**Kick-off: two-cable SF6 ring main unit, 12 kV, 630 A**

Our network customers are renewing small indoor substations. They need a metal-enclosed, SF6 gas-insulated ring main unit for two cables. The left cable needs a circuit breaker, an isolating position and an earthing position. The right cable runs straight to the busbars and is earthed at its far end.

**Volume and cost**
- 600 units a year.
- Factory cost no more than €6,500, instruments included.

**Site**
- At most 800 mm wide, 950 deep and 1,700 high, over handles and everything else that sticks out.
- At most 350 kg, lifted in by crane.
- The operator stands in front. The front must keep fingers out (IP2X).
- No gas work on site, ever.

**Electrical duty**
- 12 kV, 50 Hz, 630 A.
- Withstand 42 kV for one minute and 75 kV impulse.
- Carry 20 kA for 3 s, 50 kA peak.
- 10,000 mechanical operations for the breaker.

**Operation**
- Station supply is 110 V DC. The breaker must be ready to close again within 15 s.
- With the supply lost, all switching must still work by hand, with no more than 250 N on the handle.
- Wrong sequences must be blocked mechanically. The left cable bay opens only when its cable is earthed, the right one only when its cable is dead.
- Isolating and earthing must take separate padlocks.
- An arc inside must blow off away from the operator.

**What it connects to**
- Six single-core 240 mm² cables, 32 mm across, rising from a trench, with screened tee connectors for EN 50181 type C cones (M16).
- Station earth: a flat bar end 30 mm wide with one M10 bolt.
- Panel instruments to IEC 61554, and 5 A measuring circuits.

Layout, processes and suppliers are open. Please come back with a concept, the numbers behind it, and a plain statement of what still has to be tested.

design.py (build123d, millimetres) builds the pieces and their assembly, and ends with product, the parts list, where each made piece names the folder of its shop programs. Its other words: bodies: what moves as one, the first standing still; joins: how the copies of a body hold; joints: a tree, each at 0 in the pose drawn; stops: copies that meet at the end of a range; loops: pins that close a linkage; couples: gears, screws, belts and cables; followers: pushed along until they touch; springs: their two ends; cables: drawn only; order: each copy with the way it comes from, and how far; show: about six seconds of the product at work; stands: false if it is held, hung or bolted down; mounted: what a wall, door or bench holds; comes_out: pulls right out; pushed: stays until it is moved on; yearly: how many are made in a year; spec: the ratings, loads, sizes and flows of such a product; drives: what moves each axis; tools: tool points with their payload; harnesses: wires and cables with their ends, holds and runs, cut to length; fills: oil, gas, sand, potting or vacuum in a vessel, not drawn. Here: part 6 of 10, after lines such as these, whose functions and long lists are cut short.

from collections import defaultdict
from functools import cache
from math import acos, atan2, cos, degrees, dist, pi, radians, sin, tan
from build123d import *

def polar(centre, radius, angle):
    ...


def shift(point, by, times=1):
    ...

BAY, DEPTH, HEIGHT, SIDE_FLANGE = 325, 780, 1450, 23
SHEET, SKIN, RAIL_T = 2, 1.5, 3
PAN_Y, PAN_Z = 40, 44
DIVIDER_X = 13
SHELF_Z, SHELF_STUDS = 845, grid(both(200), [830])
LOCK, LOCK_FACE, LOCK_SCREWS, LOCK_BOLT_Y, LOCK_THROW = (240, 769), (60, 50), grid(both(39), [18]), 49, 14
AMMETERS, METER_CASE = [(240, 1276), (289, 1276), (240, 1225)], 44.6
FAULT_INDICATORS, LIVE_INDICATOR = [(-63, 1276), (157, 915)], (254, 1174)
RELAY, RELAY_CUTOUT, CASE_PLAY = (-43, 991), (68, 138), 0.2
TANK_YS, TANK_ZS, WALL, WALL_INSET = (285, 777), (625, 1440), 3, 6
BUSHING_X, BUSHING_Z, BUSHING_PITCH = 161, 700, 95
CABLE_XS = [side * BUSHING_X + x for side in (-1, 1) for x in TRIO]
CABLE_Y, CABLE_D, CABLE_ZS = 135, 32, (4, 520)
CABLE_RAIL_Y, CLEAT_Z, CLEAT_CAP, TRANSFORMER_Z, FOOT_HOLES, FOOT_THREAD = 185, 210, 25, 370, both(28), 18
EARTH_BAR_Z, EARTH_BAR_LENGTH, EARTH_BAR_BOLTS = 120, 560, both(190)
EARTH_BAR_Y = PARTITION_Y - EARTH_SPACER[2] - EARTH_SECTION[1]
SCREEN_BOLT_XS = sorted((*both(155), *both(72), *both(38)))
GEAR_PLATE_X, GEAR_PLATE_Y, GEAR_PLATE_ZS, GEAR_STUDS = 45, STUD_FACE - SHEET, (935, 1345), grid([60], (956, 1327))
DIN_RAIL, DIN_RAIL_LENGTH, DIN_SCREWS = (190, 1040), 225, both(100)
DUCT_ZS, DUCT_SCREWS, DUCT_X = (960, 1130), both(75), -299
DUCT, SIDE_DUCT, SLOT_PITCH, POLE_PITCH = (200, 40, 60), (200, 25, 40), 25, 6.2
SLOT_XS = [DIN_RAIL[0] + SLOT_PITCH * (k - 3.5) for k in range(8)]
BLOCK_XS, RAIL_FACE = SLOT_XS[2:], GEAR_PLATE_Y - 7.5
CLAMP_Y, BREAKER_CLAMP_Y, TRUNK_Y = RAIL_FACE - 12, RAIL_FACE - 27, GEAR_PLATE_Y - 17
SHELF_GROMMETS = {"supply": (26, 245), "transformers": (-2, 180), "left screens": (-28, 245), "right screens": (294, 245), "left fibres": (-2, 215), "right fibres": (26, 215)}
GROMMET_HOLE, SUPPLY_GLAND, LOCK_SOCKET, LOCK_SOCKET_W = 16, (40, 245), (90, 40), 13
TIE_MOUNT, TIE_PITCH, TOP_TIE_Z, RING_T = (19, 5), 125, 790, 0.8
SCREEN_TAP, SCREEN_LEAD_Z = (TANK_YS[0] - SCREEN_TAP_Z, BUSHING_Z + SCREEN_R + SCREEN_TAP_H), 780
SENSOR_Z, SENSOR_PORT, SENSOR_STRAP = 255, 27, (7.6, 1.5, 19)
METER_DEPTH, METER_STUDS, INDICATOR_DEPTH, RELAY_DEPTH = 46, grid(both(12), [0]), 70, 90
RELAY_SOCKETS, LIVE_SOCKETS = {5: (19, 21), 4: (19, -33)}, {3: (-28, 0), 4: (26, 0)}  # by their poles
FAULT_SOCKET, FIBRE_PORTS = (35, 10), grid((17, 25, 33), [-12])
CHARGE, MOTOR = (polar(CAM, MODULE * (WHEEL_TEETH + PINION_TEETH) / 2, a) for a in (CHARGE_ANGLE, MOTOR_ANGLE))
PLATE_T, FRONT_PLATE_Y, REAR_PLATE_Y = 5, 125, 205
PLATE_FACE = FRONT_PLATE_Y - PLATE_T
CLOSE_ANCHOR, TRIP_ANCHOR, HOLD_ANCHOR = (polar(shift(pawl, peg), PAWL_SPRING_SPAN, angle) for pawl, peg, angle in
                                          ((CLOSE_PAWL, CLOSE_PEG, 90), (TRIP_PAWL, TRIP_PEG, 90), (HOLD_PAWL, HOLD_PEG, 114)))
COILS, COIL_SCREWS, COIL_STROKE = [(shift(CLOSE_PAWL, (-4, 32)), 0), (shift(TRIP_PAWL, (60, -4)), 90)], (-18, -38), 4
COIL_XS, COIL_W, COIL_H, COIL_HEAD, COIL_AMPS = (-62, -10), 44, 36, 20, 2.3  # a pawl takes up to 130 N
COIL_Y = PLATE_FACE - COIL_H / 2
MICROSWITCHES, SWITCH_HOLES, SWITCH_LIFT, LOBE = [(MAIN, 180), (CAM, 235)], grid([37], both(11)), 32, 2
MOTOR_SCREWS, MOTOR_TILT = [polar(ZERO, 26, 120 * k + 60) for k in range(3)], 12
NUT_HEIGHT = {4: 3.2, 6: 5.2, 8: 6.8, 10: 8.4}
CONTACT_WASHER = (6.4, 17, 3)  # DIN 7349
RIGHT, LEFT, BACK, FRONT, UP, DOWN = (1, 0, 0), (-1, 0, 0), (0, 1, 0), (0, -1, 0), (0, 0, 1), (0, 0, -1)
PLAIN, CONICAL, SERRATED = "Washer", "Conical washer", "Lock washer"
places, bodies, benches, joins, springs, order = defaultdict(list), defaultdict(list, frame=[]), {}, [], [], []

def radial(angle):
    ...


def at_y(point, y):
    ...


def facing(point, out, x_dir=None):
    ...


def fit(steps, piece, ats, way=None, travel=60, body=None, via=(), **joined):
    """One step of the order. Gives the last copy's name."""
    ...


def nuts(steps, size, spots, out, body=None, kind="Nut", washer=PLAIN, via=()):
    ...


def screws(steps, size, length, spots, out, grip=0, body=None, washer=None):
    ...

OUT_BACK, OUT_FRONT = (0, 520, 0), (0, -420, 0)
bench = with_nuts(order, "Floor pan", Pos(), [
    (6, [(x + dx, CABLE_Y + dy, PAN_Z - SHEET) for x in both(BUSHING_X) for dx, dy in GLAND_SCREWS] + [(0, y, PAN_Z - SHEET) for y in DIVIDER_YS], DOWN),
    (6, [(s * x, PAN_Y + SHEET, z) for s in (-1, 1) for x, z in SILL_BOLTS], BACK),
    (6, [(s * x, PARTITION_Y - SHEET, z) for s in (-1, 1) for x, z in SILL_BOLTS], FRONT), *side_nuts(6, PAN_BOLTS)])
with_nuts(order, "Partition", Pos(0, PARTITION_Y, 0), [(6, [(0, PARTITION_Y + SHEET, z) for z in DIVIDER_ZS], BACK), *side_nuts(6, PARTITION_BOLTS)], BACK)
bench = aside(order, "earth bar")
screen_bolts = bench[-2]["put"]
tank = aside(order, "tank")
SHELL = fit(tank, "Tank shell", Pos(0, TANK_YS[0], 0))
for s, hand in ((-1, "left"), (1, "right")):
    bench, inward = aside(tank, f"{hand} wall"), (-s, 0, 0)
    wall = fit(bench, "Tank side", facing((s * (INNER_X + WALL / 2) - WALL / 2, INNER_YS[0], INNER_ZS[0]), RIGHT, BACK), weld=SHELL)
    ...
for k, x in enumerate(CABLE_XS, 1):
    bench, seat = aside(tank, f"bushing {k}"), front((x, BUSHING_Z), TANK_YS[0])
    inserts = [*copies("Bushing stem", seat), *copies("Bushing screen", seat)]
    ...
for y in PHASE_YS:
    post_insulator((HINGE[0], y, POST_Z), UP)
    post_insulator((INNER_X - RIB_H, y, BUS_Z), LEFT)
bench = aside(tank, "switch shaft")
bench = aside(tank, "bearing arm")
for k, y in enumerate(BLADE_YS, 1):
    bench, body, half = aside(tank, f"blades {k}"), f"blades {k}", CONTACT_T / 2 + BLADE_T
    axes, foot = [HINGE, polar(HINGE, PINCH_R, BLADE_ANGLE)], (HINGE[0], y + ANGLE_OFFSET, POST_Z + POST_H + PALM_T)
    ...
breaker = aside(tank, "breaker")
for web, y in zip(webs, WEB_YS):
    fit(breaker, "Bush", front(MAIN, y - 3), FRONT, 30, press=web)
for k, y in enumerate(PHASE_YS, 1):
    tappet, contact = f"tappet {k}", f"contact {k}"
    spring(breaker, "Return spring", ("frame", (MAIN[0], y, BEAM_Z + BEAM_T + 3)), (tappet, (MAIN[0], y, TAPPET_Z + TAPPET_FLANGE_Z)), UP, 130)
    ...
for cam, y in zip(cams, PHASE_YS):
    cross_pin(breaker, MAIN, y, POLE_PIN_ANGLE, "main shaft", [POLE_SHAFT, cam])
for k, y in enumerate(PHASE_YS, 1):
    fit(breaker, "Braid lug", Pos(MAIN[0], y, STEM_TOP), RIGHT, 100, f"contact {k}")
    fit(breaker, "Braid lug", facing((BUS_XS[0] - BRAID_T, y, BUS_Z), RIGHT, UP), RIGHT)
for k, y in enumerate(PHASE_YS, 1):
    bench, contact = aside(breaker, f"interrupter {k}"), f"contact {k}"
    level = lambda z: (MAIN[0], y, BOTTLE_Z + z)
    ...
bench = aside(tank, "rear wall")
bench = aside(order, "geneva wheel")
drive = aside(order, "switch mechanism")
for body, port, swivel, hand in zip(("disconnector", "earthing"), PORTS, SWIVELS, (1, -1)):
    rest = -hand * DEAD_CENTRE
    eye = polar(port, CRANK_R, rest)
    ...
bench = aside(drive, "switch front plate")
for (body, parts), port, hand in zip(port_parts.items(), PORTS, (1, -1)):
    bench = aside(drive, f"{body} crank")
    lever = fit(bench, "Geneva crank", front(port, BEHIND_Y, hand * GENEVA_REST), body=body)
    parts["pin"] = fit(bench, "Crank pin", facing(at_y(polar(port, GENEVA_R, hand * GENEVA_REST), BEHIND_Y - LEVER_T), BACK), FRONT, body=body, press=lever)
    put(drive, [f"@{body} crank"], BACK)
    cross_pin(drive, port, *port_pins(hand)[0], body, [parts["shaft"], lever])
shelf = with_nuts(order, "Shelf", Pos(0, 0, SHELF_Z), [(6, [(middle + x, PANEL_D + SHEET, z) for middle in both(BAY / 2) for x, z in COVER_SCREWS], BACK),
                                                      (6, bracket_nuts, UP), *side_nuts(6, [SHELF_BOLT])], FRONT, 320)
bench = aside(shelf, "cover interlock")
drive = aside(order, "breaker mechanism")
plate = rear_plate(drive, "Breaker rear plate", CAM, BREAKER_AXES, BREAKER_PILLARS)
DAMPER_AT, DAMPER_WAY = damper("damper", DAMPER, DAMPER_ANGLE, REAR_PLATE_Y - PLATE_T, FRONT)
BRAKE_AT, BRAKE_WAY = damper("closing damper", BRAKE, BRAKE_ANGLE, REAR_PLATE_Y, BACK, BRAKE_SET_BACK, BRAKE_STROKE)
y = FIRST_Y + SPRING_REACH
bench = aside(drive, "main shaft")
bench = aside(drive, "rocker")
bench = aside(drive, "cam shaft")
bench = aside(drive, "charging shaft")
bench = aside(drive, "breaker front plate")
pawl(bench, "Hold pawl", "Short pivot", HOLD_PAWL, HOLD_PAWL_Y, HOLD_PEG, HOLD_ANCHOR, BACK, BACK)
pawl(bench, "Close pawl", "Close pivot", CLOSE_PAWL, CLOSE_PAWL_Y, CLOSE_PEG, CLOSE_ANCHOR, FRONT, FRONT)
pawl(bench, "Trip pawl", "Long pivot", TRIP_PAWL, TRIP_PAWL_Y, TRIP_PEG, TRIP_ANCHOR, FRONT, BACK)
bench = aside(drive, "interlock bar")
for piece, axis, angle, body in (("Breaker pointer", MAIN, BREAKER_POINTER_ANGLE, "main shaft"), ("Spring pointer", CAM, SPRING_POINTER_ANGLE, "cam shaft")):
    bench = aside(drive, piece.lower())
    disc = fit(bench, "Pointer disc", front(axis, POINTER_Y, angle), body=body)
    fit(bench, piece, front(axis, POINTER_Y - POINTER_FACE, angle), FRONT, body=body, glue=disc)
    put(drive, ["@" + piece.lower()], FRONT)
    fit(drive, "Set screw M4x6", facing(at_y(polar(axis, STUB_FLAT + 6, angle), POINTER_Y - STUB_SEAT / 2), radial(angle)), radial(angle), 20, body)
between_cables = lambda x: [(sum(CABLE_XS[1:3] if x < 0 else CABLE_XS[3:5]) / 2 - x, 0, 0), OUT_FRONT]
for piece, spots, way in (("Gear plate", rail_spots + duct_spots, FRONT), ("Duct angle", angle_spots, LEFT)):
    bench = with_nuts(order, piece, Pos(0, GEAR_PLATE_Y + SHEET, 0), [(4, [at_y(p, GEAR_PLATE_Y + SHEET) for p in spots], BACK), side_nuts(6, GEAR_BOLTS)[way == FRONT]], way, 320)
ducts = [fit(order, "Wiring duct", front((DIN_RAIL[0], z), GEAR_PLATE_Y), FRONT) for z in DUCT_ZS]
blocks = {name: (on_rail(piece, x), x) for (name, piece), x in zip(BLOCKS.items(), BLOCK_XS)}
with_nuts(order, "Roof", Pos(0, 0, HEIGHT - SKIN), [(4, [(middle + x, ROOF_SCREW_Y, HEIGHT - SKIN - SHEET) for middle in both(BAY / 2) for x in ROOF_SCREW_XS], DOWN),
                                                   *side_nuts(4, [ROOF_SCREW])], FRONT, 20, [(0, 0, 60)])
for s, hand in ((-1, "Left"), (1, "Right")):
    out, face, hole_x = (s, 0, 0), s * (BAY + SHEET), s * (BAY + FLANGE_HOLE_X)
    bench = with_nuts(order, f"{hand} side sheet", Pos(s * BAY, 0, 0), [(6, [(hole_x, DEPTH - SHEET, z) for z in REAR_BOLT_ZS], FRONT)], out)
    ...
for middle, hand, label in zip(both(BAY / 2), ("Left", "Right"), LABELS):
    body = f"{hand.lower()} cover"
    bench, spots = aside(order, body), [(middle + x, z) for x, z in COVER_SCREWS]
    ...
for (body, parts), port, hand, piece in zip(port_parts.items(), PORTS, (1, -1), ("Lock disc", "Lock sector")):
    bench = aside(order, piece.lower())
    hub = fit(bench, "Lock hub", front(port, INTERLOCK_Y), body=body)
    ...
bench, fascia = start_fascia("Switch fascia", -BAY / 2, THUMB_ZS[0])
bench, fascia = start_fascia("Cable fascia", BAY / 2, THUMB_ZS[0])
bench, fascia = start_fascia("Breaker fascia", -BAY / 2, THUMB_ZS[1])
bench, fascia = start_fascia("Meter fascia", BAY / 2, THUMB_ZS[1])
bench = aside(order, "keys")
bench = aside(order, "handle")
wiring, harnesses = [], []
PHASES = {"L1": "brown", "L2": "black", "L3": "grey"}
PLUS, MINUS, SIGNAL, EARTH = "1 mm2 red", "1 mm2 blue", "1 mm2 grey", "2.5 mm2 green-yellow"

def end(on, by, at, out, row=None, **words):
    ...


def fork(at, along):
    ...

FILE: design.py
def tied(on, foot, out, along, bundle, steps=wiring, travel=5, via=()):
    """Sticks a tie mount on the face that looks toward out, for a bundle of this diameter."""
    return {"tie": fit(steps, "Tie mount", facing(foot, out, along), out, travel, via=via, glue=on), **fork(shift(foot, out, TIE_MOUNT[1] + bundle / 2), along)}


def earth_stud(steps, on, foot, out, way, body=None):
    """The stud is welded on while the sheet is still bare. The lug lies on a brass washer, under a lock washer and a nut."""
    stud = fit(steps, "Weld stud M6x12", facing(foot, out), out, 15, body, weld=on)
    steps.insert(1, steps.pop())
    fit(steps, "Contact washer", facing(foot, out), out, 25, body)
    seat = shift(foot, out, CONTACT_WASHER[2])
    nuts(steps, 6, [shift(seat, out, RING_T)], out, body, washer=SERRATED)
    return end(stud, "ring M6", seat, way, out)


def harness(name, ends, holds, runs, after=None, **conductors):
    harnesses.append({"name": name, "after": after or wiring[-1]["put"][-1], "ends": ends, "holds": holds, "runs": runs, **conductors})


def covered(cover, *via):
    return {"via": list(via), "cover": cover}


def dressed(*via, **words):
    return {"via": list(via), "dressed": True, **words}


def along_duct(duct, z, way, drop):
    """From each terminal block through a slot into the duct, and along it to its left end."""
    ends = {name: end(block, "ferrule", (x, CLAMP_Y, DIN_RAIL[1] + 22 * way), (0, 0, way), RIGHT, pitch=POLE_PITCH) for name, (block, x) in blocks.items()}
    holds = {f"d{k}": fork((x - 18, TRUNK_Y, z), LEFT) for k, x in enumerate(BLOCK_XS[:-1])}
    last = len(holds) - 1
    runs = [dressed(name, drop + SLOT_PITCH * (k > last), (x, TRUNK_Y, z), f"d{min(k, last)}") for k, (name, (_, x)) in enumerate(blocks.items())]
    return ends, holds, runs + [{"via": [f"d{k}", SLOT_PITCH, f"d{k - 1}"], "in": duct} for k in range(1, len(holds))]


def up_divider(side, y, count, bundle):
    """A row of ties that ends under the shelf with "r0", and the run along it."""
    holds = {f"r{k}": tied("Divider-1", (DIVIDER_X - SHEET * (side < 0), y, TOP_TIE_Z - k * TIE_PITCH), (side, 0, 0), UP, bundle,
                           travel=16 - 10 * side, via=[(0, 0, -8), OUT_FRONT]) for k in range(count)}
    return holds, [step for name in reversed(holds) for step in (TIE_PITCH + 2, name)][1:]


bench, plate = benches["breaker mechanism"], "Breaker front plate-1"
on_plate = lambda x, z, along, bundle: tied(plate, (x, PLATE_FACE, z), FRONT, along, bundle, bench)
MECHANISM_PLUG = (25, 191, 1175)
harness("Mechanism", {
    **{name: end(f"Microswitch-{k}", "spade 4.8", at_y(polar(centre, 41, angle), PLATE_FACE - lift - 5), radial(angle), radial(angle + 90), pitch=6)
       for k, name, (centre, angle), lift in zip((1, 2), ("auxiliary", "limit"), MICROSWITCHES, (0, SWITCH_LIFT))},  # 1 common, 2 break, 3 make
    "close": end("Release coil-1", "lead", at_y(shift(COILS[0][0], (-28, COIL_W / 2)), COIL_Y), UP),
    "trip": end("Release coil-2", "lead", at_y(shift(COILS[1][0], (COIL_W / 2, -28)), COIL_Y), RIGHT),
    "motor": end("Motor-1", "lead", at_y(polar(MOTOR, 128, MOTOR_TILT), PLATE_FACE - 28), radial(MOTOR_TILT)),
    "plug": {"by": "Mini-Fit 2x3", "at": MECHANISM_PLUG, "out": LEFT, "row": UP, "mates": "Upper loom.mechanism"},
}, {
    "a": fork((-250, 111, 1342), RIGHT), "t1": on_plate(-228, 1342, RIGHT, 5.5), "t2": on_plate(-125, 1335, RIGHT, 5.5), "t3": on_plate(-71, 1318, DOWN, 5.5),
    "b": fork((-50, 111, 1250), DOWN), "t4": on_plate(-235, 1128, RIGHT, 5.5), "t5": on_plate(-135, 1128, RIGHT, 5.5), "t6": on_plate(-85, 1128, RIGHT, 5.5),
    "c": fork((-38, 150, 1185), BACK), "t7": tied("Breaker rear plate-1", (-18, REAR_PLATE_Y - PLATE_T, 1175), FRONT, RIGHT, 8, bench),
}, [
    ["auxiliary", 95, (-268, 113, 1362), "a"], ["close", 37, "a"],
    ["a", 23, "t1", 120, (-176, 94, 1338), "t2", 66, "t3", 76, (-56, 111, 1292), "b"], ["trip", 34, "b"], ["b", 87, (-46, 124, 1210), "c"],
    ["limit", 80, (-258, 98, 1145), "t4", 108, (-180, 110, 1116), "t5", 51, "t6", 110, (-42, 116, 1145), "c"], ["motor", 80, (-28, 105, 1188), "c"],
    ["c", 55, "t7", 33, "plug"],
], after=bench[-1]["put"][-1], wires=[
    ["+110V", "plug.1", "limit.1", PLUS, 0.5], ["MOTOR", "limit.2", "motor.1", PLUS, 0.5], ["0V", "motor.2", "plug.2", MINUS, 0.5],
    ["CLOSE", "plug.3", "close.1", SIGNAL, COIL_AMPS], ["CLOSE RETURN", "close.2", "auxiliary.2", SIGNAL, COIL_AMPS],
    ["TRIP", "plug.4", "trip.1", SIGNAL, COIL_AMPS], ["TRIP RETURN", "trip.2", "auxiliary.3", SIGNAL, COIL_AMPS],
    ["CHARGED", "limit.3", "plug.5", SIGNAL, 0.01], ["0V", "auxiliary.1", "plug.6", MINUS, COIL_AMPS],
])

on_tank = lambda x, z, along, bundle: tied(SHELL, (x, TANK_YS[0], z), FRONT, along, bundle)
through_shelf = lambda name: [(*SHELF_GROMMETS[name], SHELF_Z + dz) for dz in (-10, 8)]
behind = lambda centre, socket, depth: at_y(shift(centre, socket), depth)

y = SHELF_GROMMETS["supply"][1]
ties, riser = up_divider(1, y, 6, 7)
harness("Supply", {
    "battery": {"by": "open", "at": (*SUPPLY_GLAND, CABLE_ZS[0]), "out": UP},
    "breaker": end("Control breaker-1", "ferrule", (SLOT_XS[0], BREAKER_CLAMP_Y, DIN_RAIL[1] - 42), DOWN, RIGHT, pitch=18),
}, {
    "gland": {"by": "Supply gland-1", **fork((*SUPPLY_GLAND, PAN_Z + 12), UP)}, **ties,
}, [
    ["battery", 52, "gland", 115, "r5"], riser, ["r0", 240, *through_shelf("supply"), (SLOT_XS[0], BREAKER_CLAMP_Y, 935), "breaker"],
], cables=[{"kind": "2x1.5 cable", "d": 6.9, "from": "battery", "to": "breaker", "cores": [["BATTERY+", "1", "1", "red", 3], ["BATTERY-", "2", "2", "blue", 3]]}])

for side, hand, first in ((-1, "left", 1), (1, "right", 4)):
    xs, (x, y) = CABLE_XS[first - 1:first + 2], SHELF_GROMMETS[f"{hand} screens"]
    ends = {phase: end(f"Screen terminal-{first + k}", "ring M4", (xs[k], *SCREEN_TAP), radial(30), UP) for k, phase in enumerate(PHASES)}
    ends["earth"] = earth_stud(benches["tank"], SHELL, (xs[0] - 35, TANK_YS[0], SCREEN_LEAD_Z), FRONT, RIGHT)
    holds = {"t1": on_tank(xs[0] + 75, SCREEN_LEAD_Z, RIGHT, 6.5), "t2": on_tank(xs[1] + 75, SCREEN_LEAD_Z, RIGHT, 7.5), "c": fork((x, y, SHELF_Z - 25), UP)}
    runs = [["earth", 102, "t1"], ["L1", 85, "t1", 97, "t2", 85, "c"], ["L2", 85, "t2"], ["L3", 95, "c"]]
    if side < 0:
        ends["plug"] = {"board": "Indicator board-1", "ref": "J1", "fitted_in_place": True}
        holds["t3"] = tied("Shelf-1", (x, 130, SHELF_Z), UP, FRONT, 8.5)
        runs.append(covered("ties", "c", 180, *through_shelf("left screens"), (x, y - 35, 885), "t3", 160, (x - 25, 85, 900), "plug"))
    else:
        ends["plug"] = end("Live indicator-1", "pluggable 5.08 4", behind(LIVE_INDICATOR, LIVE_SOCKETS[4], INDICATOR_DEPTH), BACK, RIGHT, fitted_in_place=True)
        holds.update({f"t{k}": tied("Right side sheet-1", (BAY, 200, z), LEFT, UP, 8.5) for k, z in ((3, 950), (4, 1090))})
        holds["t5"] = tied("Right side sheet-1", (BAY, 165, 1168), LEFT, (0, -2, 1), 8.5, via=[(0, 0, 30), OUT_FRONT])
        runs.append(covered("ties", "c", 150, *through_shelf("right screens"), "t3", 141, (BAY - 15, 200, 1020), "t4", 95, "t5", 135, (290, 125, 1205), "plug"))
    harness(f"{hand.capitalize()} screen leads", ends, holds, runs, wires=[["PE", "earth.1", "plug.4", "1 mm2 green-yellow"]],
            cables=[{"kind": "1x0.5 screened cable", "d": 3.7, "from": phase, "to": "plug", "cores": [[phase, "1", str(k), colour, 0.001]]}
                    for k, (phase, colour) in enumerate(PHASES.items(), 1)])

    y, (far, middle, near) = SHELF_GROMMETS[f"{hand} fibres"][1], list(PHASES)[::-side]
    ends = {phase: end(f"Fault sensor-{first + k}", "spring", (xs[k], CABLE_Y + SENSOR_PORT, SENSOR_Z), BACK) for k, phase in enumerate(PHASES)}
    ends["ports"] = end(f"Fault indicator-{1 + (side < 0)}", "spring", behind(FAULT_INDICATORS[side > 0], FIBRE_PORTS[1], INDICATOR_DEPTH), BACK, RIGHT, pitch=8)
    ties, riser = up_divider(side, y, 4, 5)
    holds = {"t0": tied("Cable rail-1", (side * 200, 198, CLEAT_Z + 25), UP, (-side, 0, 0), 2.5), "a": fork((side * 110, 205, SENSOR_Z), (-side, 0, 0)),
             "b": fork((DIVIDER_X - 1 + side * 9, y, 320), UP), **ties}
    runs = [[far, 80, "t0", 95, "a", 130 - 10 * side, "b", 98, "r3"], riser, [middle, 75, "a"], [near, 112 - 8 * side, "b"]]
    if side < 0:
        holds.update({f"t{k}": on_tank(18, z, UP, 5) for k, z in enumerate((970, 1060), 1)})
        holds["t3"] = tied("Breaker rear plate-1", (-4, REAR_PLATE_Y - PLATE_T, 1230), FRONT, UP, 5)
        runs.append(["r0", 210, *through_shelf("left fibres"), "t1", 92, "t2", 235, (14, 235, 1112), (2, 172, 1165), "t3", 180, (-15, 160, 1272), "ports"])
    else:
        runs.append(["r0", 350, *through_shelf("right fibres"), (70, 205, 900), (165, 170, 900), "ports"])
    harness(f"{hand.capitalize()} fibres", ends, holds, runs, cables=[{"kind": "plastic optical fibre", "d": 2.2, "from": phase, "to": "ports"} for phase in PHASES])

on_gear_plate = lambda z, bundle: tied("Gear plate-1", (55, GEAR_PLATE_Y, z), FRONT, UP, bundle)
bond = lambda fascia, x, z, way: earth_stud(benches[fascia.lower()], f"{fascia}-1", (x, SKIN, z), BACK, way)
ends, holds, runs = along_duct(ducts[1], DUCT_ZS[1], 1, 77)
harness("Upper loom", {
    **ends,
    "breaker": end("Control breaker-1", "ferrule", (SLOT_XS[0], BREAKER_CLAMP_Y, DIN_RAIL[1] + 42), UP, RIGHT, pitch=18),
    "mechanism": {"by": "Mini-Fit 2x3", "at": MECHANISM_PLUG, "out": RIGHT, "row": UP, "mates": "Mechanism.plug"},
    "fault": end("Fault indicator-2", "pluggable 5.08 2", behind(FAULT_INDICATORS[0], FAULT_SOCKET, INDICATOR_DEPTH), BACK, RIGHT),
    "live": end("Live indicator-1", "pluggable 5.08 3", behind(LIVE_INDICATOR, LIVE_SOCKETS[3], INDICATOR_DEPTH), BACK, RIGHT),
    **{phase: end(f"Ammeter-{k}", "ring M4", at_y(centre, METER_DEPTH), UP, BACK, pins={str(n): behind(centre, stud, METER_DEPTH) for n, stud in enumerate(METER_STUDS, 1)})
       for k, (phase, centre) in enumerate(zip(PHASES, AMMETERS), 1)},
    "left bond": bond("Breaker fascia", -30, 1345, DOWN), "right bond": bond("Meter fascia", 190, 1250, UP),
}, {
    **holds, "out": fork((84, TRUNK_Y, DUCT_ZS[1]), LEFT), "t1": on_gear_plate(1185, 14.5), "t2": on_gear_plate(1240, 14.5),
    "t3": tied("Meter fascia-1", (160, SKIN, 1330), BACK, RIGHT, 14, benches["meter fascia"]), "b": fork((185, SKIN + 12, 1330), RIGHT), "c": fork((222, 42, 1330), RIGHT),
    "e": fork((205, 75, 1280), DOWN), "f": fork((-10, 135, 1295), FRONT),
}, [
    *runs, {"via": ["d0", 51, "out"], "in": ducts[1]}, dressed("breaker", 65, (SLOT_XS[0], BREAKER_CLAMP_Y, DUCT_ZS[1]), "out"),
    ["out", 120, (66, 225, 1145), (68, 197, 1170), "mechanism"], covered("ties", "out", 67, "t1", 56, "t2"),
    covered("spiral", "t2", 195, (40, 215, 1305), "f"), ["f", 65, "fault"], ["f", 150, (-25, 40, 1312), "left bond"],
    covered("spiral", "t2", 365, (65, 215, 1305), (85, 110, 1270), "t3"), ["t3", 25, "b", 49, "c"], ["c", 50, "L1"], ["c", 95, "L2"],
    ["b", 85, (205, 14, 1295), "right bond"], ["b", 95, (208, 50, 1318), "e"], ["e", 70, (235, 66, 1254), "L3"], ["e", 140, (215, 108, 1200), "live"],
], wires=[
    ["+110V", "breaker.1", "plus.1", "1.5 mm2 red", 3], ["0V", "breaker.2", "minus.1", "1.5 mm2 blue", 3],
    ["+110V", "plus.2", "mechanism.1", PLUS, 0.5], ["0V", "minus.2", "mechanism.2", MINUS, 0.5], ["0V", "minus.2", "mechanism.6", MINUS, COIL_AMPS],  # twin ferrule
    ["CLOSE", "signals.1", "mechanism.3", SIGNAL, COIL_AMPS], ["TRIP", "signals.2", "mechanism.4", SIGNAL, COIL_AMPS], ["CHARGED", "signals.3", "mechanism.5", SIGNAL, 0.01],
    ["+110V", "plus.3", "fault.1", PLUS, 0.01], ["0V", "minus.3", "fault.2", MINUS, 0.01],
    ["+110V", "plus.4", "live.1", PLUS, 0.07], ["0V", "minus.4", "live.2", MINUS, 0.02], ["UNLOCK", "signals.4", "live.3", SIGNAL, 0.05],
    ["PE", "earth.1", "left bond.1", EARTH], ["PE", "earth.2", "right bond.1", EARTH], ["STAR", "transformers.4", "meters.4", "2.5 mm2 blue", 0.5],
    *[[f"{net} {phase}", f"{block}.{k}", f"{phase}.{pin}", f"2.5 mm2 {colour}", 5]
      for k, (phase, colour) in enumerate(PHASES.items(), 1) for net, block, pin in (("CT", "transformers", 1), ("METER", "meters", 2))],
])

ends, holds, runs = along_duct(ducts[0], DUCT_ZS[0], -1, 67)
y, top = SHELF_GROMMETS["transformers"][1], (CABLE_Y - 35.5, TRANSFORMER_Z + 30)
ties, riser = up_divider(-1, y, 3, 10)
harness("Lower loom", {
    **ends,
    "relay": end("Relay-1", "pluggable 5.08 5", behind(RELAY, RELAY_SOCKETS[5], RELAY_DEPTH), BACK, UP),
    "inputs": end("Relay-1", "pluggable 5.08 4", behind(RELAY, RELAY_SOCKETS[4], RELAY_DEPTH), BACK, UP),
    "fault": end("Fault indicator-1", "pluggable 5.08 2", behind(FAULT_INDICATORS[1], FAULT_SOCKET, INDICATOR_DEPTH), BACK, RIGHT),
    "lock": end("Lock socket-1", "lead", (*LOCK_SOCKET, SHELF_Z + 10), UP),
    **{phase: end(f"Current transformer-{k}", "ferrule", (x, CABLE_Y - 49, TRANSFORMER_Z + 12), UP, RIGHT, pitch=14) for k, (phase, x) in enumerate(zip(PHASES, CABLE_XS), 1)},
    "left bond": bond("Switch fascia", -30, 1104, DOWN), "right bond": bond("Cable fascia", 70, 975, DOWN),
}, {
    **holds, "out": fork((88, 252, DUCT_ZS[0]), LEFT), "a": fork((30, 215, 955), (-1, -1, 0)), "b": fork((-15, 150, 985), FRONT), "c": fork((85, 140, 945), FRONT),
    "t4": tied("Divider-1", (DIVIDER_X - SHEET, 150, 465), LEFT, (0, 1, 1), 10, travel=26, via=[(0, 0, -8), OUT_FRONT]),
    "t5": tied("Relay-1", (RELAY[0] + 18, 65, RELAY[1] + RELAY_CUTOUT[1] / 2 - CASE_PLAY), UP, FRONT, 4, benches["switch fascia"]),
    "t6": tied("Shelf-1", (LOCK_SOCKET[0], 95, SHELF_Z), UP, FRONT, 5.5),
    **ties, **{f"t{k}": tied(f"Current transformer-{k}", (CABLE_XS[k - 1], *top), UP, RIGHT, 9) for k in (2, 3)},
    **{name: fork((x + 30, top[0], top[1] + 12), RIGHT) for name, x in zip("ef", CABLE_XS[1:])},
}, [
    *runs, {"via": ["d0", 48, "out"], "in": ducts[0]}, covered("ties", "out", 75, "a"),
    covered("spiral", "a", 95, "b"), ["b", 65, "relay"], ["b", 61, "inputs"], ["b", 144, (-12, 110, 1064), "t5", 75, "left bond"],
    covered("spiral", "out", 130, (68, 215, 955), "c"), ["c", 140, (170, 115, 930), "fault"], ["c", 115, (88, 122, 885), "t6", 90, (90, 55, 880), "lock"], ["c", 148, (72, 35, 942), "right bond"],
    ["L1", 120, (CABLE_XS[0] + 25, 92, 415), "t2", 31, "e", 67, "t3", 31, "f"], ["L2", 46, "e"], ["L3", 46, "f"],
    covered("ties", "f", 90, "t4", 90, *riser, 200, *through_shelf("transformers"), (2, 185, 925), "a"),
], wires=[
    ["+110V", "plus.1", "relay.1", PLUS, 2.4], ["0V", "minus.1", "relay.2", MINUS, 0.05],
    ["CLOSE", "signals.1", "relay.3", SIGNAL, COIL_AMPS], ["TRIP", "signals.2", "relay.4", SIGNAL, COIL_AMPS], ["CHARGED", "signals.3", "relay.5", SIGNAL, 0.01],
    ["+110V", "plus.2", "fault.1", PLUS, 0.01], ["0V", "minus.2", "fault.2", MINUS, 0.01],
    ["UNLOCK", "signals.4", "lock.1", SIGNAL, 0.05], ["0V", "minus.3", "lock.2", MINUS, 0.05], ["PE", "earth.3", "lock.3", "1 mm2 green-yellow"],
    ["PE", "earth.1", "left bond.1", EARTH], ["PE", "earth.2", "right bond.1", EARTH],
    *[wire for k, (phase, colour) in enumerate(PHASES.items(), 1) for wire in (
        [f"CT {phase}", f"{phase}.1", f"transformers.{k}", f"2.5 mm2 {colour}", 5], [f"METER {phase}", f"meters.{k}", f"inputs.{k}", f"2.5 mm2 {colour}", 5])],
    *[["STAR", a, b, "2.5 mm2 blue", 5] for a, b in (("inputs.4", "meters.4"), ("transformers.4", "L3.2"), ("L3.2", "L2.2"), ("L2.2", "L1.2"))],  # twin ferrules
    ["STAR>PE", "L1.2", "earth.4", EARTH],
])

harness("Lock lead", {
    "lock": end("Lock case-1", "lead", at_y(shift(LOCK, (0, -LOCK_FACE[1] / 2)), 25), DOWN),
    "bond": earth_stud(benches["right cover"], "Right cable cover-1", (LOCK[0] + 45, SHEET, 725), BACK, DOWN, "right cover"),
    "plug": end("Lock socket-1", "Mini-Fit 2x2", (*LOCK_SOCKET, SHELF_Z - 14), DOWN, RIGHT),
}, {}, [["lock", 470, (165, 28, 590), "plug"], ["lock", 95, (LOCK[0] + 25, 14, 695), "bond"]], after="@right cover",
    wires=[["PE", "lock.3", "bond.1", "1 mm2 green-yellow"]],
    cables=[{"kind": "3x0.75 flex cable", "d": 5.7, "from": "lock", "to": "plug",
             "cores": [["UNLOCK", "1", "1", "brown", 0.05], ["0V", "2", "2", "blue", 0.05], ["PE", "3", "3", "green-yellow", 0]]}])

harness("Cover bond", {
    "cover": earth_stud(benches["left cover"], "Left cable cover-1", (-60, SHEET, 765), BACK, DOWN, "left cover"),
    "frame": earth_stud(shelf, "Shelf-1", (-30, 55, SHELF_Z - SHEET), DOWN, BACK),
}, {}, [["cover", 600, (-45, 40, 545), (-22, 80, 700), "frame"]], after="@left cover", wires=[["PE", "cover.1", "frame.1", EARTH]])

lug_spots = [(x, EARTH_BAR_Y - NUT_HEIGHT[10], EARTH_BAR_Z) for x in SCREEN_BOLT_XS]
for k, (x, spot, bolt, length) in enumerate(zip(CABLE_XS, lug_spots, screen_bolts, (380, 370, 350, 350, 370, 380)), 1):  # each of the left three goes back through its transformer, so that the screen's current cancels
    y = CABLE_Y + CABLE_D / 2 + 4
    harness(f"Screen earth {k}", {"screen": end(f"Cable connector-{k}", "lead", (x, y, BUSHING_Z - 240), DOWN), "lug": end(bolt, "ring M10", spot, UP, FRONT)},
            {"tie": {"tie": f"Cable tail-{k}", **fork((x, y, 325), DOWN)}}, [["screen", 136, "tie", length, (x, y + 50, 290), (spot[0], spot[1] - 40, 220), "lug"]],
            wires=[["PE", "screen.1", "lug.1", "16 mm2 green-yellow"]])
for spot in lug_spots:
    nuts(wiring, 10, [shift(spot, FRONT, 2)], FRONT, washer=None, via=between_cables(spot[0]))

screws(wiring, 4, 6, [(x, SCREEN_TAP[0], SCREEN_TAP[1] + RING_T) for x in CABLE_XS], UP)
